# Floor-mounted six-axis arm for heavy handling

**Who needs it**
- Plants that run their own machining and palletising cells. They lift castings off pallets, turn them over and load machines.
- Their own fitters keep the arms running and carry the repairs.

**What it must do**
- Carry 130 kg, gripper included. The load's centre lies up to 200 mm in front of the tool flange and 100 mm off its axis.
- Reach 3.2 m from the base's turning axis to the wrist centre.
- Turn at least 300° on its base, and also work behind itself by reaching over the top.
- Tilt the tool at least 100° to each side and turn it at least 600° in all.
- Move the three main axes at 80°/s or more, and the three wrist axes at 100°/s or more.
- Return to a taught point within 0.3 mm at the tool flange.
- Run three shifts.

**Limits**
- Footprint: 1,300 x 900 mm
- Mass: 1,600 kg
- Volume: 800 a year

**What it connects to**
- Tools: flange to ISO 9409-1-160, with M12 screws
- Floor: M24 anchor bolts
- Existing control cabinet: one 400 V output per motor, 16 A steady and 50 A for a second; 24 V, 4 A for releasing the joints; a serial link for joint positions

**Surroundings and safety**
- Dust, oil mist and splashed coolant
- ISO 10218-1
- Every joint holds when power fails. After a crash, one joint at a time can be freed by hand, but only with the cabinet's release key.

**Service**
- Motors, cable set and wrist are exchanged on site with hand tools and a crane.
- The cable set comes out in one piece.

---

**What 130 kg at 3.2 m asks of each joint**

The load weighs 1,275 N. Its centre can lie 412 mm from the wrist centre (200 mm to the flange, 200 beyond it, 100 aside), so axes 4 and 5 must hold about 530 N m for the load alone. I give the arm links of 1,280 and 1,592 mm, with the forearm 200 mm above the elbow axis and the shoulder 320 mm ahead of the turning axis. With the lower arm at its 85° limit, 320 + 1,275 + 1,604 makes 3.2 m.

I estimate 90 kg for the wrist and 80 kg for the forearm. The elbow then holds 1,275 x 2.02 + 883 x 1.5 + 785 x 0.5 = 4.3 kN m. At full stretch the shoulder sees about 11 kN m.

**The shoulder cannot carry that alone**

The cabinet gives a steady 16 A per motor, which means about 5.5 kW and 26 N m. Through a ratio of 250 at 0.85 efficiency that is 5.5 kN m, half of what is needed. A counterweight 0.8 m behind the axis would need about a tonne to give 8 kN m, and breaks the mass limit. A gas cylinder is compact, but it loses pressure and the owner has to refill it. I take steel springs.

Three nested springs in a rocking can pull on an eye 160 mm from axis 2. They give 52 kN at full lean, and 52 x 0.158 = 8.2 kN m. The middle spring is wound the other way, and ribs on both seats keep the three apart. The worst remainder comes at part lean with the forearm level: I estimate 4.8 kN m with the load at the flange and 5.1 at the brief's offset, against 5.5.

The lower arm hangs on one side, on the bearings of reducer 2 alone. A forked arm would be stiffer, but its second cheek would stand where the upper arm's gearcase must pass when the arm reaches over backwards. For the same reason the arm's inner face steps outward toward the elbow. Just above the hub its box is about 232 x 214 mm with walls of 11 to 13 mm, a section modulus of 0.7 million mm³. Drive peak plus springs, 24 kN m, bend it to about 34 MPa, where notched ductile iron endures about 120. The open hub has yet to be worked out.

**Drives**

- Axis 1: a hollow cycloidal reducer leaves the centre free for cables, so the motor stands 270 mm aside and drives through 20, 60 and 76 teeth. The ratio is 135. The stretched arm has about 3,500 kg m², so the 7.8 kN m peak brings it to 100°/s in 0.8 s. The reducer's bearings take 20.6 kN m in work and 39.2 for a moment. The arm asks an estimated 13 at rest and 26 in an emergency stop. With the arm straight ahead, that stop pulls two of the four floor bolts with about 26 kN each (26 kN m over 0.5 m and two bolts); with the arm toward a corner, one bolt takes about 34 kN.
- Axis 3: 21 N m x 245 x 0.85 = 4.37 kN m, against 4.3. On estimated masses, 2% spare doesn't show that it holds.
- Axis 4: two spur stages, 54.8 in all, give 1,100 N m and leave room for a 60 mm cable bore. Two preloaded taper roller bearings about 360 mm apart carry the forearm, at roughly 13 kN on the front one.
- Axis 5: a right-angle gearbox of 36 and a train of 17, 35 and 70 teeth give 1,070 N m.
- Axis 6: a reducer of 101 gives 600 N m, against 130 for a load 100 mm off axis.

The fastest motor turns at 3,750 rpm and may do 4,000.

**Motors in the wrist or behind the elbow**

Three motors behind the elbow would balance the forearm, but they need nested shafts through 1.6 m of tube, and a wrist exchange would mean coupling shafts instead of pulling two plugs. I put motors 5 and 6 in the wrist. They weigh 8.5 kg each and cost the shoulder about 0.5 kN m. Every kilogram out there costs nearly 30 N m, so the wrist housing and its covers are aluminium, while base, frame, lower arm, arm housing, forearm and the small tilting part are iron.

The tilting part sits in crossed rollers in one cheek and floats on plain rollers in the other, so that no preload pinches the fork. Ten M12 screws hold its wheel by friction: 10 x 56 kN x 0.12 x 35 mm = 2,350 N m, against a peak of 2,210. That is thin, so a hardened dowel backs them up.

**Making 800 a year**

Sand casting suits the large curved, hollow bodies at this volume. Welded boxes would need many formed plates and stress relief before boring. Casting asks for draft, about 1.4° on the lower arm's flanks, 3 mm of stock on machined faces, and openings through which the cores are held and cleaned out. The forearm is two tubes joined at a collar, so the piece with the bearing seats is only 0.85 m long.

Pinions, lay shaft and the axis 5 idler are case-hardened 16MnCr5. The five larger gears are 42CrMo4 with induction-hardened teeth, which keeps their bodies round. We have no gear grinder, so all teeth stay as hobbed and need play. Seats are ground true to the teeth. Plates, brackets and pointers are laser-cut sheet.

Motors, reducers, bearings, seals and buffers are bought. The motors bring their own brakes and resolvers. One board reads the resolvers and keeps the turn counts on a battery. Another has six release buttons, which are live only with the cabinet's key.

**Cables through six joints**

The harness rises through a 90 mm sleeve in axis 1, enters the lower arm at its open hub, loops round the elbow and runs through axis 4 to the wrist. Axis 1 twists it 170° over 880 mm, and axis 4 300° over 1,290 mm, so its members lie loose in the conduit. Two plug pairs under the wrist's side cover end it. It should come out whole, and the wrist parts from it there.

**Building and repairing it**

Axis 1 is built upside down in the frame, and the base is bolted on from below. Then come reducer 2 and the lower arm, the upper arm from its own bench, the wrist, the balancer, the boards, and last the harness and covers. The balancer is built under a press. Four jack screws through its end plate unload the eye's shaft, so that it can be pinned and later pulled.

Motors 1 to 4 come off from outside. Motors 2 and 3 take their brakes along. At axis 3 only weight pulls, so the crane holds the level forearm meanwhile, in a sling 0.55 m from the elbow, where the collar keeps it from slipping off. It carries 4.3 kN m / 0.55 m = 7.8 kN at most. The lower arm must stand upright for this: there the springs have no lever, and crane and weight balance about axis 2. At full lean, crane and springs would lift the arm with 7.8 x 1.825 + 8.2 - 11 = 11.4 kN m, where the brake of axis 2 holds 5.1 at most in work. At axis 2 the springs pull against the weight, and a sling holds only one way, so that axis needs a lock against both; it has to be sized. Without motor 4, 5 or 6 the gripper could swing, so it must come off first. Motor 6 should draw out with the tool tilted square to the forearm, once its plug is pulled. Motor 5 leaves through the rear of the wrist, so the wrist must come off first, by eleven M12 screws.

**Against the brief**

Not yet in the model below: the lock of axis 2, the earlier rear stop, a stronger stop for axis 1 and the wider cable loops. All four hold up its release.

- 130 kg at the given offset: not shown yet. By my estimate of the masses, holding torque has only 2% spare at axis 3 and 8% at axis 2, so the first arm's parts must be weighed before release. If they are heavier, axis 3 needs a stronger motor, for which the cabinet has 3 A left, and axis 2 needs stronger springs, as its motor already takes all 16 A. The tilting moment on reducer 6's bearings is to be tested.
- Reach 3.2 m: met.
- Base turn: met, 340°. Working behind: met, 2.4 m over the top, less what the earlier rear stop takes.
- Tool tilt and turn: met, ±120° and 720°.
- Speeds: met, 90 to 100°/s and 120 to 190°/s.
- 0.3 mm repeatability: missed when a point is approached from both sides. Gear play at axis 1 is 0.33 minutes of arc, or 0.32 mm at 3.4 m, and axis 5 adds 0.26 mm at the flange, axis 4 up to 0.18. Reducer 1 can add about a minute of its own, or 1 mm, so no change to the spur gears alone would cure it. Unless axes 1, 4 and 5 get gearing with less play, taught points must be approached from one side. The buyer hasn't yet said whether that will do, and whether 0.3 mm then holds is to be tested.
- Three shifts: missed. The loops at axes 1, 3 and 5 bend to an estimated 84, 67 and 36 mm, where 108, 99 and 43 are advised. They must be widened to that, and the room in base, elbow and side cover worked out. The harness is the likely first repair, but the life of reducers, gears and balancer springs is still to be calculated.
- Footprint: met, 1,150 x 772 mm. Mass: met, about 1,400 kg.
- Tool flange, M24 holes and cabinet: met. The plant must still say whether its floor holds 34 kN at a bolt. The largest motors take 16 A, and three times that for under a second as they speed up; the six brakes take 3.5 A together.
- Dust and coolant: to be tested.
- ISO 10218-1: missed at axis 1's stop and axis 2's rear stop, and otherwise to be tested. Axes 1, 2, 3 and 5 have end stops; 4 and 6 rely on the turn counts. At 100°/s the stretched arm brings 5.3 kJ to axis 1's stop. Even if the sleeve gave all its 10 mm, the 36 mm pin would take about 520 kN, or 510 MPa in shear alone. It needs a stronger pin and a longer buffer, and the other stops need the same sum. Leaning back, the arm would strike the balancer at about 68°. Its buffer touches at 65.5°, so that stop must be proved first. The arm can be stretched out here too, with about 2,700 kg m² about axis 2 (3,500 about axis 1, which lies 320 mm farther off). Stopping that from 90°/s in 2.5° would load the buffer with about 340 kN on average. Axis 2's rear limit and stop must come earlier, with a taller buffer that uses the added angle; both are still to be worked out, and the 2.4 m behind gets shorter.
- Holding without power: to be tested. Freeing one joint with the key: met, but axes 2 to 6 can then move under weight or springs, and how to hold them meanwhile must be settled.
- Exchange on site: met for the wrist and for motors 1, 3 and 4. Missed for motor 2, until its lock is worked out. Cable set and motor 6 are to be tried. Motor 5 is met only with the wrist off.

The arm housing may hide some shrinkage in lightly loaded places, so I section the first castings.

design.py (build123d, millimetres) builds the pieces and their assembly, and ends with product, the parts list, where each made piece names the folder of its shop programs. Part 1 of 5:

FILE: design.py
"""Six-axis heavy industrial arm: 130 kg at a reach of 3.2 m.

Castings and covers are drawn in the frame of their link (x forward, y to the motor side, z up, all axes at zero).
Round pieces and bought units are drawn about their own z axis, and a seat says where that lies in the link.
"""
import math
from collections import defaultdict
from contextlib import contextmanager
from functools import cache
from itertools import pairwise
from typing import NamedTuple

from build123d import *


X, Y, Z, ORIGIN = Vector(1, 0, 0), Vector(0, 1, 0), Vector(0, 0, 1), Vector(0, 0, 0)
CUT = Mode.SUBTRACT


def seat(at, out, x=None):
    """A place on a face: its z points along out."""
    x = x or (Y if abs(out.X) > 0.99 else (X - out * out.X).normalized())
    return Location(Plane(Vector(at), x_dir=x, z_dir=out))


def point(place, *at):
    return (place * Pos(Vector(*at))).position


def way(place, *along):
    return point(place, *along) - place.position


def polar(radius, angle):
    return radius * math.cos(math.radians(angle)), radius * math.sin(math.radians(angle))


def leaning(angle):
    """The direction that leans forward from upright by angle."""
    return Z.rotate(Axis.Y, angle)


def ring(pcd, count, start=0, z=0):
    return [Vector(*polar(pcd / 2, start + 360 * k / count), z) for k in range(count)]


class Screws(NamedTuple):
    """A set of socket cap screws: where they cross the joint face, the side of their heads, and what they clamp."""
    points: list
    out: Vector
    m: int
    length: int
    grip: float

    @property
    def heads(self):
        return [Vector(p) + self.out * self.grip for p in self.points]

    def at(self, place):
        return self._replace(points=[point(place, p) for p in self.points], out=way(place, self.out))


class Motor(NamedTuple):
    """A servo motor: flange face at z = 0, shaft along +z."""
    side: int
    length: int
    spigot: int
    pcd: int
    screw: tuple  # thread, length, flange thickness
    shaft: int
    shoulder: int
    kg: float
    rating: str

    @property
    def screws(self):
        return Screws(ring(self.pcd, 4, 45), -Z, *self.screw)

    @property
    def corners(self):
        return self.pcd + 2 * self.screw[0] + 2


class Reducer(NamedTuple):
    """A cycloidal reducer: the case's mounting face at z = 0, the carrier's output face toward +z."""
    pilot: int
    back: int
    flange: int
    thick: int
    front: int
    carrier: int
    face: int
    hollow: int
    screws: Screws
    carrier_screws: Screws
    ratio: float
    kg: float
    rating: str


class Ring(NamedTuple):
    """Catalogue sizes of a bearing, seal or bush."""
    bore: float
    outside: float
    width: float


class Gear(NamedTuple):
    module: float
    teeth: int
    width: int
    backlash: float  # comes off the thickness of its teeth

    @property
    def radius(self):
        return self.module * self.teeth / 2

    @property
    def tip(self):
        return self.module * (self.teeth + 2)


def between_cranks(pcd, count, step, first, z):
    """A carrier's holes: three groups, one between each two crankshafts."""
    return [Vector(*polar(pcd / 2, first + 120 * g + step * (k - (count - 1) / 2)), z) for g in range(3) for k in range(count)]


# ---------------------------------------------------------------- axes and pose
SHOULDER = Vector(320, 0, 780)  # axis 2 in the frame
ARM_LENGTH, ELBOW_OFFSET, FOREARM_LENGTH, WRIST_LENGTH = 1280, 200, 1592, 200
POSE = (-116, 44, -12, 0, 58, 0)
RANGES = ((-170, 170), (-65, 85), (-180, 70), (-300, 300), (-120, 120), (-360, 360))
SPEEDS = (100, 90, 90, 170, 120, 190)
PAYLOAD = 130

# ---------------------------------------------------------------- shop sizes
STOCK, FACE_DRAFT = 3, 2  # on machined faces of castings, and more at the root of a flange that stands upright in the mould
DRAFT = 2
LEAD_IN, EDGE_BREAK = 0.8, 0.35  # the programs break the open edges of machined faces
SEAL_CONES = {70: (2.1, 5), 90: (2.3, 4), 100: (2.8, 6)}  # DIN 3760 by shaft: depth and length of the cone that opens the lip
PLAY, SPIGOT_PLAY = 0.04, 0.1  # come off pilots and running shafts, and off the spigots between castings
GEAR_PLAY = 0.01  # off the ground pilots that centre a gear
PRESS, BUSH_PLAY = 0.08, 0.16  # on a bush, and off its shaft: pressing closes the bore by half of the play
SHRINK_FIT = 0.05  # under the lay wheel
SEAT_FIT, LARGE_SEAT_FIT, ALLOY_SEAT_FIT = 0.03, 0.05, 0.09  # interference of bearing rings: to 100 across, over that, and in aluminium
# Screws are of class 12.9, and set in thread locker.
PITCH = {4: 0.7, 5: 0.8, 6: 1, 8: 1.25, 10: 1.5, 12: 1.75, 16: 2, 20: 2.5, 24: 3, 27: 2}
CLEARANCE = {4: 4.5, 5: 5.5, 6: 6.6, 8: 9, 10: 11, 12: 13.5, 16: 17.5}
HEAD = {4: 7, 5: 8.5, 6: 10, 8: 13, 10: 16, 12: 18, 16: 24}  # ISO 4762
HEX_KEY = {4: 3, 5: 4, 6: 5, 8: 6, 10: 8, 12: 10, 16: 14}
KEYS = {19: (6, 2.5), 24: (8, 3), 32: (10, 3)}  # DIN 6885 by shaft: width, height above the shaft

# The motors are rated at their mean speed in a cycle, and wound for their top speed: at 1.6 Nm/A, the 3750 rpm of axis 2 take 370 of the drive's 400 V.
LARGE = Motor(176, 255, 130, 200, (12, 35, 20), 24, 36, 26, "5.5 kW 400 V 16 A, 26 Nm 75 Nm peak, 4000 rpm at most")
MEDIUM = Motor(150, 245, 110, 165, (10, 30, 14), 24, 14, 18, "4 kW 400 V 13 A, 21 Nm 60 Nm peak, 4000 rpm at most")
SMALL = Motor(116, 190, 80, 130, (8, 25, 12), 19, 8, 8.5, "2 kW 400 V 5.3 A, 8.5 Nm 24 Nm peak, 4000 rpm at most")
KEY_SEAT = 25.5  # length of a motor shaft's keyed end
SOCKET_OUT, SOCKET_APART, SOCKET_BACK = 17, 40, 80  # sockets of the two larger motors, from their side and their end
WRIST_PLUG_D, WRIST_PLUG_LENGTH, WRIST_SOCKET_DEPTH, WRIST_SOCKET_CONE = 28, 54, 12, 1.5  # the small motor has one sunk, sealed M23 socket with a lead-in
PLUG_COLLAR, PLUG_COLLAR_WIDTH, PLUG_FLOAT, PLUG_PIN_R = 38, 6, 1, 17  # motor 6's plug floats so far to every side, and a pin in a notch of its collar clocks it
REDUCER_1 = Reducer(380, 53, 440, 28, 68, 340, 79, 136, Screws(ring(412, 24, 7.5), Z, 12, 50, 28),
                    Screws(between_cranks(270, 6, 17, 0, 79), Z, 16, 55, 28), 35.61, 80, "RV-320C size, hollow, 3136 Nm")
# Its bearings bear 20.6 kNm in work and 39.2 kNm for a moment: the stretched arm asks 12.7 kNm at rest, and 26 kNm in an emergency stop.
REDUCER_2 = Reducer(353, 64, 395, 35, 92, 290, 106, 47, Screws(ring(374, 24, 7.5), Z, 12, 55, 35),
                    Screws(between_cranks(220, 5, 18, 12, 106), Z, 16, 55, 28), 250, 102, "RV-700N size, 7000 Nm")
REDUCER_3 = Reducer(284, 20, 325, 30, 106, 250, 117, 47, Screws(ring(304, 24, 7.5), Z, 12, 50, 30),
                    Screws(between_cranks(196, 5, 20, 30, 117), Z, 16, 50, 25), 245, 57, "RV-500N size, 4900 Nm")
REDUCER_6 = Reducer(146, 29, 180, 37, 37, 120, 45, 37, Screws([p for k, p in enumerate(ring(164, 16)) if k % 8], Z, 6, 40, 29),
                    Screws(between_cranks(80, 4, 28, 0, 45), Z, 10, 25, 11), 101, 8.9, "RV-60N size, 600 Nm")
DISC_PIN = between_cranks(102, 1, 0, 0, REDUCER_6.face)[0]  # the carrier centres the tool disc, and a diamond pin keeps its zero; at 38 kN each and a friction of 0.12 the screws alone hold 2200 Nm
ANGLE_RATIO, ANGLE_BODY, ANGLE_FLANGE, ANGLE_INPUT, ANGLE_SPIGOT = 36, 112, 120, 90, 70  # right-angle gearbox of axis 5: a bevel pair of 2, then planetary stages of 4.5 and 4
ANGLE_OUTPUT, ANGLE_NOSE = Ring(34, 50, 46), 20  # its splined hollow shaft, and how far that stands out
FRONT_BEARING, REAR_BEARING = Ring(160, 220, 38), Ring(140, 190, 32)
# Axis 5 is located by crossed rollers in the gear cheek and floats on plain rollers in the side cheek, so that no preload and no tooth force pinches the fork.
TILT_BEARING, SIDE_BEARING = Ring(90, 130, 16), Ring(90, 125, 22)
GEAR_BEARING, EYE_BEARING = Ring(30, 62, 20), Ring(45, 85, 23)
IDLER_BEARING, IDLER_CUP = Ring(30, 55, 17), 13  # taper rollers, and the width of their outer ring
PINION_4_BEARING, PINION_5_BEARING = Ring(20, 28, 16), Ring(30, 40, 20)  # needle rollers, which run on the hardened tips of the pinions
TRUNNION_BEARING, TRUNNION_BALL, TRUNNION_CUP = Ring(50, 75, 35), 66, 28  # spherical plain bearing: its ball, and the width of its outer ring
SLEEVE_SEAL, TUBE_SEAL, PIPE_SEAL = Ring(100, 120, 12), Ring(180, 220, 15), Ring(70, 90, 10)
TILT_SEAL, SIDE_SEAL, EYE_SEAL = Ring(100, 120, 8), Ring(90, 110, 8), Ring(56, 85, 8)
CORD, GROOVE_DEPTH, GROOVE_WIDTH = 3, 2.35, 4  # O-rings
DECK_RING = 160  # the O-ring under the carrier of reducer 1
SEALING_CAPS = {37: 7, 47: 7, 180: 12}  # outside: width
BONDED_SEALS = {4: Ring(4.5, 7, 1), 10: Ring(10.7, 16, 1.5)}  # under screws that pass into a sealed room
RETAINING_RING, RETAINING_GAP, RETAINING_GROOVE = Ring(34.5, 42.5, 1.7), 12, 1.85  # a snap ring without lugs, in the groove of DIN 472 for a 40 bore
DAMPER_D, DAMPER_HEIGHT, DAMPER_STUD = 30, 22, (8, 12)  # of axis 5
SHOULDER_BUFFER, ELBOW_BUFFER, BUFFER_HEIGHT = (80, 40), (40, 60), 40  # along the axis, and across it
SHOULDER_BUFFER_SCREWS = Screws([(-22, 0, 0), (22, 0, 0)], Z, 6, 16, 5)
ELBOW_BUFFER_SCREWS = SHOULDER_BUFFER_SCREWS._replace(points=[(0, -15, 0), (0, 15, 0)])
STOP_SLEEVE = Ring(39.5, 60, 30)
DOWEL, DRIVE_DOWEL, INDEX_PIN = (8, 20), (10, 24), (3, 16)
DOWEL_FIT = 0.01  # m6: a diamond pin's shank is so much thicker than its hole. A wheel sits on its pilot, and has one such drive dowel between blind holes
DOWEL_POSITION = 0.08  # the zone in which the axis of a cover's pin hole lies
DIAMOND_LAND, DIAMOND_PLAY, DIAMOND_RELIEF = 1.2, 0.02, 1  # the head of a diamond pin: the width of its two lands, what comes off them, and the depth of its reliefs
EYE_WASHER = Ring(17, 30, 3)  # ISO 7089
PLUG_M, PLUG_PITCH, PLUG_LENGTH = 12, 1.5, 10  # oil plugs in round walls are DIN 906, which tighten on their taper
COLLAR_PLUG, PLUG_WASHER, PLUG_SPOT = (17, 3, 12), Ring(12.2, 15.5, 1.5), 22  # those in flat walls DIN 908 (collar, its height, thread), on a copper ring DIN 7603 in a spot face
SPOT_DEPTH = 1.5

# ---------------------------------------------------------------- spur gears
PINION, IDLER_1, WHEEL_1 = (Gear(2.5, count, 26, 0.08) for count in (20, 60, 76))
PINION_5, IDLER_5, WHEEL_5 = (Gear(3, count, 36, 0.03) for count in (17, 35, 70))
PINION_4, LAY_WHEEL, LAY_PINION, WHEEL_4 = Gear(1.25, 19, 26, 0.04), Gear(1.25, 164, 22, 0.06), Gear(2.5, 17, 40, 0.04), Gear(2.5, 108, 36, 0.06)
SPLINE, HOB_RUN_OUT = Gear(1.25, 24, 20, 0), 14  # on the shank of axis 5's pinion; its screw draws it in without play
# Every seat is ground after hardening, with the gear chucked on its teeth, to a run-out of 0.04 at most: two gears and a pilot bring a mesh 0.045 closer.
# A mesh of axis 1 has 0.16 of backlash and bears 0.22, one of axis 4 has 0.10 and bears 0.14. Idler and pinion of axis 5 are sorted by tooth thickness in steps of 0.01,
# and picked for 0.06 at the measured centres, which bears 0.08. That is 0.3 minutes of arc at axis 1, 3.0 at axis 4 and 3.9 at axis 5 (4.4 with its gearbox).
PIN_D, PIN_SEAT = 24, 10  # the spigot of axis 1's idler pin in the frame
SETTING_RING = 2.6  # ground at assembly to the thickness that preloads a pair of taper rollers
IDLER_SHOULDER, IDLER_RIB = 55, 48  # bores: behind the bearing of axis 1's idler, and between the two of axis 5's
RIB_START, RIB_END = ((IDLER_5.width + s * SETTING_RING) / 2 for s in (-1, 1))
CONES_START, CONES_END = RIB_START - IDLER_BEARING.width, RIB_END + IDLER_BEARING.width
AXLE_FOOT, AXLE_FOOT_D, AXLE_FIT, AXLE_HEAD, AXLE_HEAD_D = 20, 28, 0.04, 12, 38  # axis 5's idler axle is pressed into the wrist housing; its head stands in the gear cover
AXLE_SCREW, AXLE_PULLER = Screws([(0, 0, CONES_START - AXLE_FOOT)], Z, 8, 65, 50), (16, 10, 14)
PINION_5_SCREW = Screws([(0, 0, ANGLE_NOSE - ANGLE_OUTPUT.width)], Z, 10, 110, 96)
LAY_KEY_LENGTH, WHEEL_5_RECESS = 22, 180
WHEEL_1_PILOT, WHEEL_1_SCREWS = 124, Screws(ring(150, 8, z=WHEEL_1.width), -Z, 8, 25, 12)
WHEEL_4_PILOT, WHEEL_4_NOSE, WHEEL_4_WEB, PIPE_COLLAR, PIPE_RING = 90, 14, 24, (78, 4), -7
WHEEL_4_PCD = 115
WHEEL_4_DOWEL = X * WHEEL_4_PCD / 2  # it lies under the lay wheel, and the screws pass beside that
WHEEL_4_SCREWS = Screws([p for k in range(6) for p in ring(WHEEL_4_PCD, 2, 40 + 20 * k)], Z, 12, 45, WHEEL_4_WEB)  # at 56 kN each and a friction of 0.12 they hold 4600 Nm
PINION_4_LENGTH, PINION_4_TEETH, PINION_4_BORE, LAY_WHEEL_AT, LAY_SPAN, LAY_HUB = 122, 79, 30, 48, 74, 32

# ---------------------------------------------------------------- base
BASE_HALF, BASE_FRONT, BASE_CORNER, BASE_WALL, FOOT_HEIGHT = 386, 414, 290, 13, 4
BASE_DECK = [(0, FOOT_HEIGHT), (900, FOOT_HEIGHT), (900, 85), (400, 85), (237, 120, 6), (234, 160, 5), (197, 160, 3), (194, 211), (0, 211)]
BASE_ROOM = [(0, -10), (900, -10), (900, 74), (400, 74), (222, 110, 6), (222, 146, 8), (172, 150, 8), (172, 172, 6), (0, 172)]
HOOD = [(-670, FOOT_HEIGHT), (-324, FOOT_HEIGHT), (-330, 180, 15), (-372, 212, 25), (-605, 212, 60), (-635, 218, 60), (-736, 218)]
HOOD_SHOULDER = [(-34, 219), (-15, 214, 30), (-3, 194), (10, 230)]
FRONT_POCKET = [(140, -400), (188, -262, 40), (305, -178, 40), (440, -250), (440, -400)]
REAR_POCKET = [(-322, -400), (-372, -196, 25), (-296, -184, 40), (-168, -298, 40), (-138, -400)]
POCKET_FLOOR, WASHER_SEAT, NECK_TOP, TUNNEL_TOP = 72, 74, 208, 138
FLOOR_HOLES, FLOOR_HOLE, LIFTING_M = [(250, 298), (328, 228)], 28, 24  # in each pocket: one for an M24 floor bolt, one tapped for a fork pocket or an eye bolt
GUIDE_BUSH = (35, 16)  # seats under two floor holes, for the guide sleeves of the foundation
RIM_FEET = [[(-250, 380), (-140, 380)], [(225, 361), (296, 320), (360, 253)]]
STOP_RADIUS, STOP_LUG_TOP = 305, 262
STOP_LUG = [(140, 40), (234, 18, 20), (STOP_LUG_TOP, 17, 3)]  # height, half width
NECK_LUG, NECK_LUG_HALF, NECK_LUG_ANGLE = [(226, 128), (266, 156), (266, 162), (226, 162)], 28, 50  # radius, height
PLATE_SEAT = seat((-643, 0, 105), -X)  # connector plate
PLATE_SIZE, PLATE_WINDOW, PLATE, SHEET = (340, 160), (290, 110), 6, 3
PLATE_SCREWS = Screws([(x, y, 0) for x in (-158, 0, 158) for y in (-68, 68)], Z, 6, 16, PLATE)
POWER_SOCKET, SIGNAL_SOCKET = Pos(0, 0, PLATE), Pos(95, 0, PLATE)
POWER_CUTOUT, SIGNAL_CUTOUT = (82, 48), 24
SOCKET_SCREWS = Screws([(x, y, PLATE) for x in (-50, 50) for y in (-18, 18)] + [point(SIGNAL_SOCKET, x, y, 0) for x in (-14, 14) for y in (-14, 14)], Z, 4, 10, 4)
EARTH_M, EARTH_STUD, EARTH_COLLAR = 6, 16, 5
EARTH_SEAT, BASE_EARTH = PLATE_SEAT * Pos(-100, 0, PLATE), seat((-300, 30, TUNNEL_TOP + SPOT_DEPTH), -Z)  # on the plate, and on the casting under the stop lug
SLEEVE_SEAT, SLEEVE_FLANGE, SLEEVE_LENGTH, SLEEVE_RING = seat((0, 0, 175), Z), 6, 261, 14

# ---------------------------------------------------------------- frame
SKIRT_Z, SKIRT_HEM, SKIRT_R, SKIRT_RIBS, DECK_Z, FRAME_WALL = 282, 272, 304, 24, 430, 12
WALL_Y, HOUSING_R, SEAL_BOSS_Z = (40, 150), 246, 402
REDUCER_1_SEAT = seat((0, 0, SKIRT_Z), -Z)
WHEEL_1_SEAT = seat((0, 0, 396), -Z)
IDLER_1_SEAT = Pos(0, WHEEL_1.radius + IDLER_1.radius) * WHEEL_1_SEAT
MOTOR_1_SEAT = Pos(0, IDLER_1.radius + PINION.radius, LARGE.shoulder) * IDLER_1_SEAT
REDUCER_2_SEAT, MOTOR_2_SEAT = seat(SHOULDER + Y * WALL_Y[0], -Y), seat(SHOULDER + Y * 175, -Y)
IDLER_PIN_SEAT = IDLER_1_SEAT * Pos(0, 0, IDLER_1.width - GEAR_BEARING.width)
IDLER_SCREW = Screws([(0, 0, -PIN_SEAT)], -Z, 10, 45, 32)
TABLE = [(200, 140), (190, 345, 25), (-22, 394, 120), (-140, 362, 40), (-212, 254, 80), (-236, 140)]
GUSSET = [(298, 396), (410, 578, 8), (326, 568, 60), (160, 606, 8), (185, 396)]
BOWL = {378: [(335, 60), (335, -40, 60), (290, -200, 120), (130, -400, 80), (-190, -400, 40), (-250, 60)],
        410: [(362, 60), (362, -40, 60), (333, -222, 120), (160, -424, 80), (-215, -424, 40), (-270, 60)],
        490: [(411, 60), (411, -40, 60), (372, -255, 120), (240, -424, 80), (-235, -424, 40), (-290, 60)]}
BOWL_ROOM = {394: [(333, 40), (333, -40, 50), (295, -205, 110), (135, -398, 70), (-190, -398, 30), (-245, 40)],
             478: [(388, 40), (388, -40, 50), (352, -242, 110), (222, -410, 70), (-220, -410, 30), (-270, 40)]}
REAR_ARM, REAR_ARM_Y = [(-235, 420), (-160, 420), (-160, 736), (-275, 736, 30), (-318, 720), (-318, 544)], (-12, 52)
FAR_WALL, FAR_WALL_Y = [(-215, 407), (110, 407), (186, 440), (186, 494), (18, 494, 20), (-230, 722, 60), (-318, 720), (-318, 544)], (-425, -368)
# The far wall is low in front, so that the spindle reaches the seats of the trunk grommets
# It takes half of the balancer's pull, and two ribs under the balancer tie it to the turret; a drain lies in front of each
CRADLE_RIB, CRADLE_RIB_X = [(-415, 410), (-5, 410), (-5, 448), (-296, 448, 150), (-374, 583, 60), (-374, 678), (-415, 678)], (-208, -186)
FRONT_RIB, FRONT_RIB_X = [(-402, 390), (-205, 390), (-205, 428), (-374, 486), (-415, 486), (-415, 410)], (16, 34)
TROUGH_MOUTH, TROUGH_SILL = [(-330, -409), (60, -409), (60, FAR_WALL_Y[1]), (125, FAR_WALL_Y[1], 40), (125, WALL_Y[0], 40), (-330, WALL_Y[0])], 412
DRAINS, DRAIN_D = [(x, -335, min(BOWL)) for x in (-80, 80)], 12
GUARD = [(80, 440, 8), (190, 440, 20), (335, 620, 30), (335, 682, 10), (300, 682, 10), (255, 612, 40), (188, 580, 10), (188, 534, 24), (80, 534, 8)]
GUARD_SEAT, GUARD_SCREWS = seat((0, FAR_WALL_Y[0], 0), -Y), Screws([(x, 465, 0) for x in (96, 131, 166)], Z, 8, 20, 8)
STOP_PIN_SEAT, STOP_PIN = seat((STOP_RADIUS, 0, SKIRT_HEM - 2), -Z), (36, 55, 40, 32)  # shank and head: diameter, length
STOP_BOSS_R = STOP_PIN[0] / 2 + 16
STOP_SCREW_SEAT = seat((STOP_RADIUS + STOP_BOSS_R, 0, SKIRT_HEM + 30), X)
FRAME_EYES = [(140, 300, DECK_Z - 1), (-170, 215, DECK_Z - 1), (48, -396, 494)]  # M20 for eye bolts
BOARD_COVER_SEAT, BOARD_COVER, BOARD_WINDOW = seat((-120, 153, 625), Y, -X), (210, 200, 10), (170, 160, 6)  # behind motor 1
BOARD_COVER_RIM = [(-95, -90, 0), (-95, 0, 0), (-95, 90, 0), (0, 90, 0), (95, 90, 0), (95, 0, 0), (95, -90, 0), (0, -90, 0)]
GASKET, GASKET_SET = 2, 1.6  # free and squeezed
BOARD_COVER_SCREWS = Screws(BOARD_COVER_RIM, Z, 6, 16, GASKET_SET + SHEET)  # hexagon heads: a spanner reaches the first two behind the motor
BOARD_FLOOR = BOARD_COVER_SEAT * Pos(0, 0, -95)
BOARD_THICK, SHORT_SPACER, LONG_SPACER = 1.6, 12, 65
MEASURING_BOARD, BRAKE_BOARD = (130, 108), (90, 108)  # both have their origin at a corner
BOARD_HOLES = [(x, y) for x in (7, 70) for y in (7, 101)]
MEASURING_SEAT = BOARD_FLOOR * Pos(80, 76, SHORT_SPACER) * Rot(0, 0, 180)
BRAKE_SEAT = MEASURING_SEAT * Pos(0, 0, BOARD_THICK + LONG_SPACER)
PLUG_END_HOLES = [(108, 7), (108, 101)]  # plated: their spacers earth the screens to the frame
MEASURING_HEADERS, BRAKE_HEADERS = [(13, 3), (41, 11), (82.5, 12)], [(80, 3), (40, 6)]  # Micro-Fit on the +x edge: y, pins a row
BUTTONS = [(x, y) for x in (14, 58) for y in (26, 54, 82)]
BUTTON_STEM = 1.8  # of a cap, under the cover: it ends 1.6 above its switch, and the cap gives 3
BUTTON_GUARD, BUTTON_GUARD_SCREWS = (80, 92), Screws([(0, -14, 0), (0, 14, 0)], -Z, 4, 10, SHEET)
BATTERY_SEAT, BATTERY = BOARD_FLOOR * Pos(25, -58), (58, 32, 18)
BATTERY_SCREWS = Screws([(-36, 0, 0), (36, 0, 0)], Z, 4, 10, 3)
GROMMET, TRUNK_GROMMET = Ring(11, 48, FRAME_WALL), Ring(19, 64, FRAME_WALL)  # split, and closed round a potted length of the harness
GROMMET_LIP, GROMMET_SQUEEZE = 4, 0.4  # how far a grommet's flange overlaps its hole, and how far hole and wall press into it
GROMMETS = {"to motor 1": seat((-105, WALL_Y[1], 480), Y), "to motor 2": seat((55, WALL_Y[1], 655), Y)}
TRUNK_GROMMETS = {"wall in": seat((10, WALL_Y[0], 590), -Y), "wall out": seat((162, WALL_Y[0], 552), -Y)}

# ---------------------------------------------------------------- balancer: x runs from the trunnions to the eye
TRUNNION, EYE_CRANK = Vector(-365, -190, 632), 160
EYE = Y * TRUNNION.Y + Vector(TRUNNION.X - SHOULDER.X, 0, TRUNNION.Z - SHOULDER.Z).normalized() * EYE_CRANK  # on the lower arm
CAN_R, CAN_WALL, CAN_REAR, CAN_FRONT, CAN_FLOOR = 168, 9, -100, 455, 436
TRUNNION_FACE, TRUNNION_LENGTH, BLOCK_FOOT, BLOCK_WIDTH = 175, 40, 50, 42
BUSH, BUSH_FLANGE = Ring(50, 58, 40), (64, 4)
BLOCK_SCREWS = Screws([(BLOCK_FOOT, y, BLOCK_WIDTH / 2) for y in (-65, 65)], -X, 16, 60, 32)
END_PLATE = 8
END_SCREWS = Screws(ring(323, 8, 22.5), Z, 10, 25, END_PLATE)
JACK_HOLES = ring(276, 4, 22.5, END_PLATE)  # M12, plugged in work
LIFTING_BOSS = Vector(0, 0, 186)
END_SEAT, GUIDE_SEAT = seat((CAN_REAR, 0, 0), -X), seat((CAN_FRONT, 0, 0), X)
REAR_CAP_SCREWS = Screws(ring(136, 4, z=END_PLATE), Z, 6, 12, 5)
GUIDE_D, GUIDE_FLOOR, GUIDE_MOUTH, GUIDE_END, GUIDE_SCREWS = 104, -13, -27, -170, Screws(ring(126, 6), Z, 8, 25, 14)
GUIDE_NECK, GUIDE_STEP, GUIDE_FLANGE, GUIDE_RECESS = 76, -96, 148, 92
WIPER = Ring(49.5, 65, 8)  # sunk under the floor of the recess, in front of the bush
NIPPLE_SEAT, GREASE_PORT = Pos(38, 0, GUIDE_FLOOR), seat((GUIDE_D / 2, 0, -71), X)  # two drillings lead from the nipple to the grease room between the bushes
EYE_WIDTH, EYE_R, EYE_NECK = 56, 56, 95
GREASE_SCREWS = [seat(side * EYE_R, side) for side in (Y, -Y)]
ROD_LENGTH, ROD_M, ROD_STUD, PISTON_BORE, PISTON_HUB = 502, 27, 36, 30, 40
ROD_THREADS = ((-PISTON_HUB - 28, -PISTON_HUB - 2), (ROD_LENGTH + ROD_STUD, ROD_LENGTH + 4))
SPRING_SEAT = 16  # behind the rod's shoulder
# Wire, outside, active coils, free length. They are shot-peened, and their ends closed and ground square; the inner one is wound left-handed, the other two right-handed.
SPRINGS = {"Outer spring": (32, 298, 6.5, 620), "Inner spring": (25, 216, 9, 620), "Core spring": (18, 148, 13, 610)}
# They pull 21 kN with the arm upright and 52 kN at full lean, at a shear stress of 570 MPa and 69 short of solid. Off the robot, the eye's neck stops in the guide sleeve's recess.
# Four jack screws through the end plate push the piston on until the eye meets its shaft, and unload the shaft again before it is pulled.
PILOT_HEIGHT, PILOT_ROOT, PILOT_TIP = 16, 6.5, 4.5  # ring ribs on piston and floor, midway between the springs, which centre all three at both ends
PILOT_RADII = [(a[1] - 2 * a[0] + b[1]) / 4 for a, b in pairwise(SPRINGS.values())]

# ---------------------------------------------------------------- lower arm
HUB_R, HUB_ROOM, HEAD_R, HEAD_SHIFT, ARM_WALL, ARM_PARTING = 160, 134, 180, -23, 11, -235
ARM_FRONT = [(151, 200), (143, 330), (134, 450), (124, 620), (120, 750), (122, 890), (130, 1020), (148, 1150)]
ARM_REAR = [(-208, 1100), (-211, 900), (-201, 750), (-184, 620), (-152, 450), (-118, 330), (-84, 240), (-76, 180)]
ARM_NEAR = [(-100, 200), (-109, 330), (-125, 450), (-148, 620), (-159, 750), (-162, 860)]
ARM_FAR = [(-305, 1190), (-320, 1050), (-325, 920), (-313, 750), (-303, 620), (-296, 460), (-304, 330), (-325, 170)]
HUB_FACE, RECESS_FLOOR, CUP_FLOOR, RECESS_R = -60, -215, -246, (232, 272)
ARM_BOSSES = [(x, y, z) for x in (-75, 75) for y, z in ((-115, 478), (-136, 645))]
ARM_TOP, HUB_FLOOR = Z * ARM_LENGTH, -97
ARM_EARTH = seat(leaning(18) * 102 + Y * (HUB_FLOOR + SPOT_DEPTH), -Y)  # between two groups of carrier screws
OVERTRAVEL = 2  # degrees from the end of a range to its damper
REAR_OVERTRAVEL, LOW_BUFFER_HEIGHT = 0.5, 25  # the rear buffer of axis 2 is low and touches early, so that it stops the arm short of the balancer
STOPS_2 = {"Low shoulder buffer": (RANGES[1][0] - REAR_OVERTRAVEL, LOW_BUFFER_HEIGHT), "Shoulder buffer": (RANGES[1][1] + OVERTRAVEL, BUFFER_HEIGHT)}
DAMPERS_2 = [seat(leaning(a) * 222 - Y * 22, leaning(a + s * 90), Y * s) for a, s in ((-23, -1), (35, 1))]  # their y points away from the axis
SECTOR_R, SECTOR_FACE, EAR_LENGTH = 236, -62, 70
LUG_ANGLE, LUG_HALF, LUG_FACE, LUG_TIP = 65, 24, -200, 224  # the arm housing's stop lug
DAMPERS_3 = [Pos(ARM_TOP) * Rot(0, LUG_ANGLE + a + s * OVERTRAVEL, 0) * seat((s * (LUG_HALF + BUFFER_HEIGHT), -185, 194), X * -s, Y * -s)
             for a, s in zip(RANGES[2], (-1, 1))]
ELBOW_EAR, ELBOW_EAR_TOP = [(-37, 0), (32, 0), (6, -62), (-76, -62)], -165
EYE_SEAT, EYE_BOSS, EYE_DEPTH, EYE_SHAFT_END, EYE_CORE = seat(EYE, -Y), 31, 62, 68, 41
EYE_SCREW, PULLER_THREAD = Screws([(0, 0, -EYE_DEPTH)], Z, 16, 160, EYE_DEPTH + EYE_SHAFT_END + EYE_WASHER.width), (20, 30)

# ---------------------------------------------------------------- arm housing and forearm: the origin lies on axis 4, above axis 3
ELBOW, ELBOW_R, CUP_R = Z * -ELBOW_OFFSET, 167, 146  # the boss under reducer 3, and the lower arm's cup round its nose
BARREL_R, BARREL_FRONT, CASE_FRONT, CASE_JOINT, CASE_WALL = 132, 205, -185, -275, 16
GEARCASE = [(0, 0, 157), (258, -113, 56), (268, 18, 60), (117, 85, 80), (-4, 40, 130)]  # circles (y, z, radius) inside its outline
REDUCER_3_SEAT, MOTOR_3_SEAT = seat(ELBOW - Y * 135, -Y), seat(ELBOW - Y * 85, -Y)
WHEEL_4_SEAT = seat((-210, 0, 0), -X)
MOTOR_4_OFFSET, MOTOR_4_ANGLE = 242, -18
MOTOR_4_SEAT = seat((-163, *polar(MOTOR_4_OFFSET, MOTOR_4_ANGLE)), -X)
LAY_OFFSET, FIRST_STAGE = WHEEL_4.radius + LAY_PINION.radius, LAY_WHEEL.radius + PINION_4.radius
LAY_ANGLE = MOTOR_4_ANGLE + math.degrees(math.acos((LAY_OFFSET**2 + MOTOR_4_OFFSET**2 - FIRST_STAGE**2) / (2 * LAY_OFFSET * MOTOR_4_OFFSET)))
LAY_SEAT = Pos(0, *polar(LAY_OFFSET, LAY_ANGLE)) * WHEEL_4_SEAT
PINION_4_SUPPORT = Pos(0, *polar(MOTOR_4_OFFSET, MOTOR_4_ANGLE)) * WHEEL_4_SEAT * Pos(0, 0, LAY_SPAN)  # in the gearcase cover
FRONT_BEARING_X, COVER_BACK, COVER_BOSS = 150, -302, -313
CAP_SEAT, CAP_SCREWS = seat((COVER_BOSS, 0, 0), -X), Screws(ring(180, 4, 45), Z, 6, 20, 8)
TUBE_R, FOREARM_BORE, COLLAR_R, COLLAR_PILOT, PILOT_LENGTH = 90, 160, 120, 176, 7
COLLAR_X, WRIST_X = 632, 1075
COLLAR_DOWEL, *COLLAR_HOLES = ring(210, 12)
COLLAR_SCREWS = Screws(COLLAR_HOLES, Z, 12, 40, 18)
DUCT_ENDS, DUCT_HALF, DUCT_FACE = (682, 1034), 38, 97
DUCT_SCREWS = Screws([(x, DUCT_FACE, z) for x in (708, 858, 1008) for z in (-29, 29)], Y, 6, 16, 7)

# ---------------------------------------------------------------- wrist: the origin is where axes 4, 5 and 6 cross
WRIST_REAR = WRIST_X - FOREARM_LENGTH
WRIST_BODY = [(-474, 119, 119, 117), (-440, 115, 117, 85), (-385, 110, 115, 42), (-330, 110, 115, 28), (-240, 110, 115, 28)]  # x, half width, half height, corner
CROTCH = [(-244, -115), (-238, -115), (-139, -20, 15), (-139, 20, 15), (-238, 115), (-244, 115)]
FORK_HALF, FORK_BOSS, GEAR_FACE, SIDE_FACE, WRIST_WALL = 100, 88, -150, 125, 11
GEAR_CHEEK = [(0, 0, 127), (-262, 90, 32), (-262, -90, 32)]  # circles (x, z, radius)
CHEEK_RELIEF = Ring(260, 316, 5)
SIDE_CHEEK = [(0, 0, 105), (-205, 34, 80), (-335, 58, 45), (-446, 22, 24), (-446, -22, 24), (-335, -58, 45), (-205, -34, 80)]
SIDE_DOME = [(SIDE_FACE - STOCK, 0, 0), (146, 5, 28), (166, 21, 62), (178, 46, 92)]  # y, how far the sides and the tail draw in
DRUM_R, EAR_FACE, JOURNAL_Y, JOURNAL_BORE = 90, 86, 79, 48
TILT_BEARING_Y = 99
SEAL_SLEEVE, SEAL_SLEEVE_RING = Ring(TILT_BEARING.bore, TILT_SEAL.bore, TILT_BEARING_Y - EAR_FACE), 8  # between the ear and the inner ring of the crossed rollers
CLAMP_RING, CLAMP_NIP, CLAMP_SCREWS = Ring(118, 162, 8), 0.2, Screws(ring(146, 12, 15), Z, 5, 12, 3)  # on their outer ring, which stands proud by the nip
CLAMP_SEAT = seat(Y * -(TILT_BEARING_Y + TILT_BEARING.width), -Y)
WHEEL_5_SEAT = seat((0, -124, 0), -Y)
IDLER_5_SEAT = Pos(-WHEEL_5.radius - IDLER_5.radius, 0, 0) * WHEEL_5_SEAT
PINION_5_SEAT = Pos(-IDLER_5.radius - PINION_5.radius, 0, 0) * IDLER_5_SEAT
AXLE_SEAT, AXLE_BOSS = (point(IDLER_5_SEAT, 0, 0, z) for z in (CONES_START, CONES_END + 1))  # in the wrist housing, and in the gear cover
PINION_5_SUPPORT = PINION_5_SEAT * Pos(0, 0, PINION_5.width + 4)
ANGLE_SHOULDER = 32
ANGLE_SEAT = PINION_5_SEAT * Pos(0, 0, -ANGLE_SHOULDER)
ANGLE_SCREWS, ANGLE_PIN = Screws([p for k in range(4) for p in ring(94, 2, 45 + 30 * k)], Z, 8, 35, 19), X * 45  # its spigot centres the gearbox, and a diamond pin clocks it
ANGLE_WASHER, ANGLE_RING = Ring(8.4, 16, 1.6), 108  # ISO 7089 300 HV, and the O-ring in the flange, round screws and pin
# At 20 kN each, which is 146 MPa under the washers, the screws alone hold 900 Nm of the gearbox's 560.
MOTOR_5_SEAT = seat((ANGLE_SEAT.position.X - ANGLE_INPUT, 0, 0), X)
JOURNAL_SEATS = [seat((0, s * JOURNAL_Y, 0), Y * s) for s in (-1, 1)]
JOURNAL_PCD = 70
JOURNAL_SCREWS = Screws(ring(JOURNAL_PCD, 8, 22.5), Z, 10, 70, 55)
WHEEL_5_DOWEL = X * JOURNAL_PCD / 2
WHEEL_5_SCREWS = Screws([p for k in range(5) for p in ring(JOURNAL_PCD, 2, 28 + 31 * k)], Z, 12, 75, 57)  # by friction alone they hold 2350 Nm
CARRIER_SEAT = JOURNAL_SEATS[1] * Pos(0, 0, JOURNAL_SCREWS.grip) * Rot(0, 0, -45)  # the cable carrier of motor 6
CARRIER_BORE, CARRIER_R, CARRIER_TOP, CARRIER_MOUTH, CARRIER_RING = 22, 42, 33, Vector(47, 0, 22), -10
CARRIER_SCREWS, CARRIER_SLOT = Screws(ring(108, 2, 45, SHORT_SPACER), Z, 4, 10, 4), [(0, 0), (6, -17), (18, -25), (32, -23), (43, -13), (47, 0)]
MOTOR_6_SEAT, REDUCER_6_SEAT = seat((72, 0, 0), X), seat((125, 0, 0), X)
DAMPERS_5 = [Rot(0, a + s * OVERTRAVEL, 0) * seat((145, 0, -s * (DRUM_R + DAMPER_HEIGHT)), Z * s) for a, s in zip(RANGES[4], (-1, 1))]
DISC_D, DISC_RIM, DISC_PCD, DISC_RECESS = 200, 22, 160, (100, 8)  # ISO 9409-1-160-11-M12

# ---------------------------------------------------------------- small fittings
BRACKET_REACH, LONG_REACH, BRACKET_LEG, BRACKET_HOLD, STAND_OFF = 60, 146, 80, 65, 26
STRAP_LENGTH, STRAP_HOLD, TONGUE = 110, 95, 16
CABLE_CLAMPS, CLAMP_BAND = {"Large clamp": (31, 27), "Medium clamp": (28, STAND_OFF), "Small clamp": (20, 22)}, 3  # rubber-lined: bore, and height of its centre over the foot
CLAMP_FOOT = Screws([(0, 0, 0)], -Z, 6, 10, SHEET)
PLUG_PLATE = [(-128, 6, 3), (-128, 22, 3), (-52, 22, 3), (-52, 45, 5), (0, 45, 5), (0, 34, 3), (34, 34, 3), (34, 18, 3), (4, 18, 3), (4, 9, 3), (45, 9, 3)]
PLUG_PAIRS, PLUG_TIE, TRUNK_TIE = {5: (-26, -26), 6: (-26, 26)}, 20, (-112, 14)  # on the plug plate, from the gearbox's axis
GUIDE_REACH, GUIDE_HEIGHT, GUIDE_BEVEL, GUIDE_TIP = 75, 126, 24, -40  # the elbow guide reaches round the head of the lower arm
BRACKET_SCREWS = Screws([(0, -15, 0), (0, 15, 0)], Z, 6, 12, SHEET)
STRAP_SCREWS = Screws([(-25, 0, 0), (0, 0, 0)], Z, 6, 12, SHEET)
SLEEVE_SCREWS = Screws(ring(124, 4, 45), -Z, 6, 20, SLEEVE_FLANGE)
DECK_BRACKET = seat((70, -15, 440), Z, -X)
FAR_BRACKET, HUB_BRACKET = seat((90, -396, 494), Z), seat((0, ARM_FAR[-1][0], -LONG_REACH), -Y, Z)
ELBOW_BRACKET = seat(ELBOW + leaning(LUG_ANGLE) * 198 + Y * LUG_FACE, -Y, leaning(LUG_ANGLE))
CAP_BRACKET = seat((COVER_BOSS, 0, BRACKET_REACH - 6), -X, -Z)
ARM_STRAP, BARREL_STRAP, CASE_STRAP = seat((-30, -331, 905), -Y, -Z), seat((40, -146, -5), Z, -X), seat((CASE_FRONT + 8, 110, -148), X, -Y)
BASE_STRAP, FOREARM_STRAP = seat((-388, 0, 130), -Z, -X), seat((900, 90, 0), Y, X)
PLUG_PLATE_SEAT, PLUG_PLATE_SCREWS = seat((0, 0, -158), -Z), STRAP_SCREWS.at(Pos(35, 0))  # on two bosses on the back of the angle gearbox
CHEEK_STRAP = seat((-125, SIDE_FACE, 58), Y, -X)
ARM_WINDOW = [(0, ARM_LENGTH, 118), (ARM_STRAP.position.X, 1005, 45)]
ARM_EXIT = [(ARM_STRAP.position.X, z, 34) for z in (620, 680)]  # the harness leaves the lower arm here, so that the elbow bends a long loop
SCALE_SIZE, SCALE_THICK, SCALE_TICKS = (50, 14), 1, [(x, 7 if x == 0 else 4) for x in range(-10, 11, 2)]
SCALE_SCREWS = Screws([(-19, 0, 0), (19, 0, 0)], Z, 4, 8, SCALE_THICK)
POINTER_REACH, LONG_POINTER_REACH, POINTER_SCREWS = 40, 58, SCALE_SCREWS._replace(points=[(-10, 0, 0), (0, 0, 0)])
# At zero, a pointer on the neighbouring link stands at the long tick of scales 1 to 3, and the index pin at that of scale 4.
# Axis 5 has a scale on each link; the pointer of axis 6 stands at a mark on the tool disc.
MARK_2, MARK_3, MARK_6 = point(DAMPERS_2[0], 0, SHOULDER_BUFFER[1] / 2, -12), leaning(-150), Y.rotate(Axis.X, 236.25)
POINTERS = {1: seat((-280, 0, STOP_LUG_TOP), Z, -X), 2: seat((MARK_2.X, WALL_Y[0] - POINTER_REACH - 4, MARK_2.Z), way(DAMPERS_2[0], Y), Y),
            3: seat(ELBOW + MARK_3 * ELBOW_R + Y * (ELBOW_EAR_TOP + POINTER_REACH + 4), MARK_3, -Y),
            6: seat(MARK_6 * DRUM_R + X * (WRIST_LENGTH - DISC_RIM - LONG_POINTER_REACH - 2), MARK_6, X)}
INDEX_SEAT, UP_AT_2 = seat((214, 0, 100), Z), Vector(MARK_2.X, 0, MARK_2.Z).normalized()
SCALES = [seat((-314, 0, SKIRT_HEM + 8), -X, Y), seat(SHOULDER + Y * WALL_Y[0] + UP_AT_2 * 231, -Y, Y.cross(UP_AT_2)),
          seat(ARM_TOP + Y * ELBOW_EAR_TOP + MARK_3 * 177, Y, Y.cross(MARK_3)), seat((BARREL_FRONT, 0, 118), X, -Y), seat((106, -FORK_HALF, 0), Y, -Z),
          seat((100, -EAR_FACE, 0), -Y, -Z)]
OIL_PLUGS = {"frame": [seat((-110, -110, DECK_Z), Z), seat(SHOULDER + (-105, 172, 105), Y), seat(SHOULDER + (-60, 172, -138), Y)],
             "gearcase cover": [seat((COVER_BACK, y, z), -X) for y, z in ((95, 122), (120, -125))],
             "gear cover": [seat((-132, -169, 78), -Y)]}
TAPER_PLUGS = {"base": [Rot(0, 0, 60) * seat((195, 0, 189), X)],
               "arm housing": [seat((-40, 0, BARREL_R), Z), *(seat(ELBOW - Y * 112 + out * ELBOW_R, out) for out in (-X, -Z))],
               "tilt housing": [seat((88, 0, -DRUM_R), -Z)]}


# ================================================================ sketches and features
def level(axis, at):
    """The sketch plane across an axis. Its coordinates are (y, z) across X, (x, z) across Y and (x, y) across Z."""
    return Plane.YZ.offset(at) if axis == X else Plane.XZ.offset(-at) if axis == Y else Plane.XY.offset(at)


def outline(corners):
    """A sketch through corners (u, v) or, where they are rounded, (u, v, radius)."""
    with BuildSketch() as sketch:
        Polygon(*[c[:2] for c in corners], align=None)
        for u, v, *radius in corners:
            if radius:
                fillet(sketch.vertices().sort_by_distance((u, v, 0))[0], radius[0])
    return sketch.sketch


def oblong(u0, u1, v0, v1, radius=0):
    return outline([(u, v, radius) if radius else (u, v) for u, v in ((u0, v0), (u1, v0), (u1, v1), (u0, v1))])


def band(circles, inset=0):
    """The line of a tight band round circles (u, v, radius), taken anticlockwise; a negative radius is a hollow."""
    circles = [(Vector(u, v), r - inset) for u, v, r in circles]
    normals = []
    for (a, ra), (b, rb) in zip(circles, circles[1:] + circles[:1]):
        normals.append((b - a).normalized().rotate(Axis.Z, -math.degrees(math.acos((ra - rb) / (b - a).length))))
    with BuildLine() as line:
        for k, (centre, r) in enumerate(circles):
            before, after = normals[k - 1], normals[k]
            middle = (after - before).normalized().rotate(Axis.Z, -math.copysign(90, r))
            following, rf = circles[(k + 1) % len(circles)]
            ThreePointArc(centre + before * r, centre + middle * r, centre + after * r)
            Line(centre + after * r, following + after * rf)
    return line.wire()


def wrap(circles, inset=0):
    return Face(band(circles, inset))


def spaced(axis, at, circles, inset, count, first=0):
    """Points at even steps along a rim."""
    rim = band(circles, inset)
    spots = [rim.position_at((k + first) / count) for k in range(count)]
    return [level(axis, at).from_local_coords((round(p.X, 1), round(p.Y, 1))) for p in spots]


def slab(axis, sketch, start, end, mode=Mode.ADD, edge=0, taper=0):
    """Extrudes a sketch along an axis; edge rounds both of its rims, taper narrows it toward the end."""
    face = (level(axis, start) * (outline(sketch) if isinstance(sketch, list) else sketch)).face()
    along = axis * math.copysign(1, end - start)
    face = face if face.normal_at().dot(along) > 0 else -face
    solid = extrude(face, abs(end - start), taper=taper, mode=Mode.PRIVATE).solid()
    if edge:
        solid = solid.fillet(edge, [e for e in solid.edges() if abs(e.tangent_at(0.5).dot(axis)) < 0.01])
    add(solid, mode=mode)


def spun(at, axis, corners, mode=Mode.ADD):
    """Revolves corners (radius, height) about an axis."""
    revolve(seat(at, axis) * (Plane.XZ * outline(corners)), Axis(at, axis), mode=mode)


def boss(at, axis, d, start, end, mode=Mode.ADD, taper=0):
    """A round boss or cored hole from start to end along an axis through at."""
    spun(at, axis, [(0, start), (d / 2, start), (d / 2 - abs(end - start) * math.tan(math.radians(taper)), end), (0, end)], mode)


def hexagon(across, start, end, mode=Mode.ADD):
    slab(Z, [tuple(p)[:2] for p in ring(across / math.cos(math.pi / 6), 6)], start, end, mode)


def mirrored(corners):
    return [(u, -v, *radius) for u, v, *radius in corners]


class Cut(NamedTuple):
    """A machined feature. The functions below cut it and note it in CUTS, from which the programs take their sizes."""
    kind: str
    name: str
    points: list
    out: Vector
    d: float
    depth: float
    more: object = None
    pitch: float = 0


CUTS, SET_UPS = [], []


@contextmanager
def machining():
    """The features inside it are taken off the casting together."""
    SET_UPS.append([])
    yield
    add(SET_UPS.pop(), mode=CUT)

def machine(cut, corners):
    """Takes the tool's room, given as corners (radius, height), away at each point of the cut."""
    CUTS.append(cut._replace(points=[Vector(p) for p in cut.points]))
    tool = revolve(Plane.XZ * outline(corners), Axis.Z, mode=Mode.PRIVATE).solid()
    rooms = [seat(p, cut.out) * tool for p in cut.points]
    if SET_UPS:
        SET_UPS[-1] += rooms
    else:
        add(rooms, mode=CUT)


def face(name, at, out, d, inner=0, high=STOCK + 1):
    """A round machined face; inner is the size of the opening in it."""
    machine(Cut("face", name, [at], out, d, high, inner), [(inner / 2, 0), (d / 2, 0), (d / 2, high), (inner / 2, high)])


def back_face(name, at, out, d, hole, high=STOCK + 1):
    """A round face behind a wall, milled through a hole in it."""
    machine(Cut("back", name, [at], out, d, high, hole), [(0, -high), (d / 2, -high), (d / 2, 0), (0, 0)])


def face_along(name, points, out, cutter=50, high=STOCK + 1):
    """A machined strip, one cutter wide, through points."""
    points = [Vector(p) for p in points]
    CUTS.append(Cut("strip", name, points, out, cutter, high))
    plane = Plane(seat(points[0], out))
    flat = [plane.to_local_coords(p) for p in points]
    with BuildSketch(plane) as strip:
        for a, b in zip(flat, flat[1:]):
            with Locations(Location((a + b) / 2, math.degrees(math.atan2(b.Y - a.Y, b.X - a.X)))):
                SlotCenterToCenter((b - a).length, cutter)
    extrude(strip.sketch, high, mode=CUT)


def bore(name, at, out, d, depth, cored=0, lead_in=LEAD_IN):
    """A flat-bottomed seat with a lead-in, opened out from a cored hole."""
    r = d / 2
    mouth = [(r, -lead_in), (r + lead_in, 0)] if lead_in else [(r, 0)]
    machine(Cut("bore", name, [at], out, d, depth, (cored, lead_in)), [(0, -depth), (r, -depth), *mouth, (0, 0)])


def journal(name, at, out, d, length, shoulder):
    """A milled pin that stands on a round shoulder."""
    r = d / 2
    machine(Cut("journal", name, [at], out, d, length, shoulder), [(r, 0), (shoulder / 2, 0), (shoulder / 2, length), (r - LEAD_IN, length), (r, length - LEAD_IN)])


def drill_point(d, angle=140):
    return d / 2 / math.tan(math.radians(angle / 2))


def drill(name, points, out, d, depth, kind="drill"):
    machine(Cut(kind, name, points, out, d, depth), [(0, -depth - drill_point(d)), (d / 2, -depth), (d / 2, 1), (0, 1)])


def ream(name, points, out, d, depth, beyond=2, angle=140):
    pilot, deep = d - 0.2, depth + beyond
    machine(Cut("ream", name, points, out, d, depth, (pilot, deep)),
            [(0, -deep - drill_point(pilot, angle)), (pilot / 2, -deep), (pilot / 2, -depth), (d / 2, -depth), (d / 2, 1), (0, 1)])


def tap(name, points, out, m, depth, drilled=0, angle=140, pitch=0):
    pitch = pitch or PITCH[m]
    pilot, deep = round(m - pitch, 1), drilled or depth + math.ceil(2 * pitch)
    machine(Cut("tap", name, points, out, m, depth, (pilot, deep), pitch),
            [(0, -deep - drill_point(pilot, angle)), (pilot / 2, -deep), (pilot / 2, -depth), (m / 2, -depth), (m / 2, 1), (0, 1)])


def sink(name, points, out, d, high):
    """Counterbores or spot faces, with their floors at points."""
    machine(Cut("sink", name, points, out, d, high), [(0, 0), (d / 2, 0), (d / 2, high), (0, high)])


def tap_for(name, screws, depth=None):
    tap(name, screws.points, screws.out, screws.m, depth or math.ceil(screws.length - screws.grip + 1.6 * PITCH[screws.m]))


def clear_for(name, screws, sunk=0):
    if sunk:
        sink(name, screws.heads, screws.out, HEAD[screws.m] + 2, sunk)
    drill(name, screws.heads, screws.out, CLEARANCE[screws.m], screws.grip + 1)


def tap_at(name, seats, m, depth):
    for place in seats:
        tap(name, [place.position], way(place, Z), m, depth)


def oil_way(place, length):
    """A long drilling to an oil room, tapped for a taper plug."""
    tap("oil plug", [place.position], way(place, Z), PLUG_M, PLUG_LENGTH + 8, length, 118, PLUG_PITCH)


def spot(place):
    """The floor of a spot face in a cast wall."""
    return place * Pos(0, 0, -SPOT_DEPTH)


def oil_ports(seats, depth):
    for place in map(spot, seats):
        sink("oil plug", [place.position], way(place, Z), PLUG_SPOT, SPOT_DEPTH + 2)
        tap("oil plug", [place.position], way(place, Z), PLUG_M, depth, pitch=PLUG_PITCH)


def earth_point(place):
    """A spot face that is kept free of paint, with the thread for an earth stud."""
    sink("earth stud", [place.position], way(place, Z), PLUG_SPOT, SPOT_DEPTH + 2)
    tap_at("earth stud", [place], EARTH_M, EARTH_STUD + 2)


def stepped(start, steps, side, chamfer_size):
    """The line (radius, z) of steps (diameter, end), every standing corner chamfered; side is 1 outside, -1 inside."""
    line = []
    for k, (d, end) in enumerate(steps):
        rises = [side * (d - steps[j][0]) / 2 if 0 <= j < len(steps) else chamfer_size for j in (k - 1, k + 1)]
        a, b = (min(max(rise, 0), chamfer_size) for rise in rises)
        line += [(d / 2 - side * a, start), (d / 2, start + a), (d / 2, end - b), (d / 2 - side * b, end)]
        start = end
    return [p for k, p in enumerate(line) if k == 0 or math.dist(p, line[k - 1]) > 1e-6]


def turned(start, outside, inside=(), chamfer_size=LEAD_IN, first_cone=None, last_cone=None):
    """A lathe piece along z from start: steps (diameter, end) outside and through its bore. A cone (depth, length) takes the place of an end's chamfer."""
    outer = stepped(start, outside, 1, chamfer_size)
    inner = stepped(start, inside, -1, chamfer_size)
    if first_cone:
        r = outside[0][0] / 2
        outer[:2] = [(r - first_cone[0], start), (r, start + first_cone[1])]
    if last_cone:
        r, end = outside[-1][0] / 2, outside[-1][1]
        outer[-2:] = [(r, end - last_cone[1]), (r - last_cone[0], end)]
    CUTS.append(Cut("turn", "profile", [ORIGIN], Z, 0, 0, (outer, inner)))
    spun(ORIGIN, Z, outer + (inner[::-1] or [(0, outer[-1][1]), (0, start)]))


def groove(name, start, width, root, d):
    machine(Cut("groove", name, [(0, 0, start)], Z, root, width, d), [(root / 2, 0), (d / 2 + 1, 0), (d / 2 + 1, width), (root / 2, width)])


def ring_groove(middle, pilot):
    groove("O-ring groove", middle - GROOVE_WIDTH / 2, GROOVE_WIDTH, pilot - 2 * GROOVE_DEPTH, pilot)


def inner_groove(name, start, width, root, d):
    machine(Cut("inner groove", name, [(0, 0, start)], Z, root, width, d), [(0, 0), (root / 2, 0), (root / 2, width), (0, width)])


def toothing(gear):
    """The line round involute spur teeth, 20 degrees; one tooth stands on +x."""
    base, root = gear.radius * math.cos(math.radians(20)), gear.radius - 1.25 * gear.module

    def half_angle(r):
        roll = math.acos(min(base / r, 1))
        thickness = (math.pi * gear.module / 2 - gear.backlash) / (2 * gear.radius)
        return math.degrees(thickness + math.tan(math.radians(20)) - math.radians(20) - math.tan(roll) + roll)

    low, high, step = max(base, root), gear.tip / 2 + 0.2, 360 / gear.teeth
    radii = [low + (high - low) * share for share in ((0, 0.1, 0.3, 0.6, 1) if root < low else (0, 0.5, 1))]
    rim = []
    for k in range(gear.teeth):
        rising, falling, following = ([polar(r, turn * step + side * half_angle(r)) for r in radii] for turn, side in ((k, -1), (k, 1), (k + 1, -1)))
        floor = [polar(root, k * step + half_angle(low)), polar(root, (k + 1) * step - half_angle(low))] if root < low else []
        gap = [falling[0], *floor, following[0]]
        up, down = ([Edge.make_three_point_arc(*flank[j:j + 3]) for j in range(0, len(radii) - 1, 2)] for flank in (rising, falling[::-1]))
        rim += [*up, Edge.make_line(rising[-1], falling[-1]), *down, *map(Edge.make_line, gap, gap[1:])]
    return Wire(rim)


def teeth(gear, start=0):
    CUTS.append(Cut("teeth", "teeth", [Vector(0, 0, start)], Z, gear.tip, gear.width, gear))
    slab(Z, Face(Wire.make_circle(gear.tip / 2 + 2), [toothing(gear)]), start, start + gear.width, CUT)


CASE_SCREWS = Screws(spaced(X, CASE_JOINT, GEARCASE, CASE_WALL / 2 + 1, 16), -X, 8, 30, 15)
CASE_RIM = spaced(X, CASE_JOINT, GEARCASE, 6, 24)
CASE_DOWELS = spaced(X, CASE_JOINT, GEARCASE, CASE_WALL / 2, 2, 1 / 16)
GEAR_COVER_SCREWS = Screws(spaced(Y, GEAR_FACE, GEAR_CHEEK, 7.5, 14), -Y, 6, 20, 8)
GEAR_COVER_DOWELS = spaced(Y, GEAR_FACE, GEAR_CHEEK, 7.5, 2, 1 / 14)
SIDE_COVER_SCREWS = Screws([Vector(x, SIDE_FACE, s * z) for x, z in ((71, 54), (-18, 90), (-124, 95), (-230, 96), (-336, 87), (-431, 40)) for s in (-1, 1)], Y, 6, 20, 8)


def closed(points):
    return [*points, points[0]]


# ================================================================ base
def base_plan(inset, rear=-800):
    half, front, corner = BASE_HALF - inset, BASE_FRONT - inset, BASE_CORNER - inset
    return outline([(rear, -half), (front, -half, corner), (front, half, corner), (rear, half)])


def floor_holes(z):
    return [[(sx * x, sy * y, z) for x, y in FLOOR_HOLES] for sx in (-1, 1) for sy in (-1, 1)]


def base_room():
    """The hollow under the base, between its ribs and the pillars of the floor bolts"""
    rear = PLATE_SEAT.position.X + 16
    with BuildPart() as room:
        slab(Y, [(-700, -20), (-338, -20), (-343, 174, 20), (-379, 201, 20), (-700, 201)], -BASE_HALF + 17, BASE_HALF - 17, edge=14)
        boss(ORIGIN, Z, 800, -30, 230, CUT)
        spun(ORIGIN, Z, BASE_ROOM)
        slab(X, oblong(-58, 58, -10, TUNNEL_TOP, 10), -420, -150)  # cable tunnel
        slab(Z, base_plan(BASE_WALL, rear), 0, 230, Mode.INTERSECT)
        for a, b in floor_holes(0):
            slab(Z, wrap([(*a[:2], 36), (*b[:2], 36)]), -20, 100, CUT)
        for pocket in (FRONT_POCKET, REAR_POCKET, mirrored(FRONT_POCKET), mirrored(REAR_POCKET)):
            slab(Z, Face(outline(pocket).wire().offset_2d(BASE_WALL)), POCKET_FLOOR - 20, 230, CUT)
        with PolarLocations(310, 4, 45), Locations((0, 0, 95)):
            Box(290, 16, 150, mode=CUT)
        with PolarLocations(310, 3, -90, 270), Locations((0, 0, 100)):
            Box(290, 12, 140, mode=CUT)
    return room.part


def stop_lug():
    """The end stop of axis 1."""
    with BuildPart() as lug:
        slab(X, [(y, z, *r) for z, y, *r in STOP_LUG + mirrored(STOP_LUG)[::-1]], -345, -255)
        slab(Y, [(-341, 130), (-259, 130), (-262, STOP_LUG_TOP + 5), (-338, STOP_LUG_TOP + 5)], -50, 50, Mode.INTERSECT)
    return lug.part
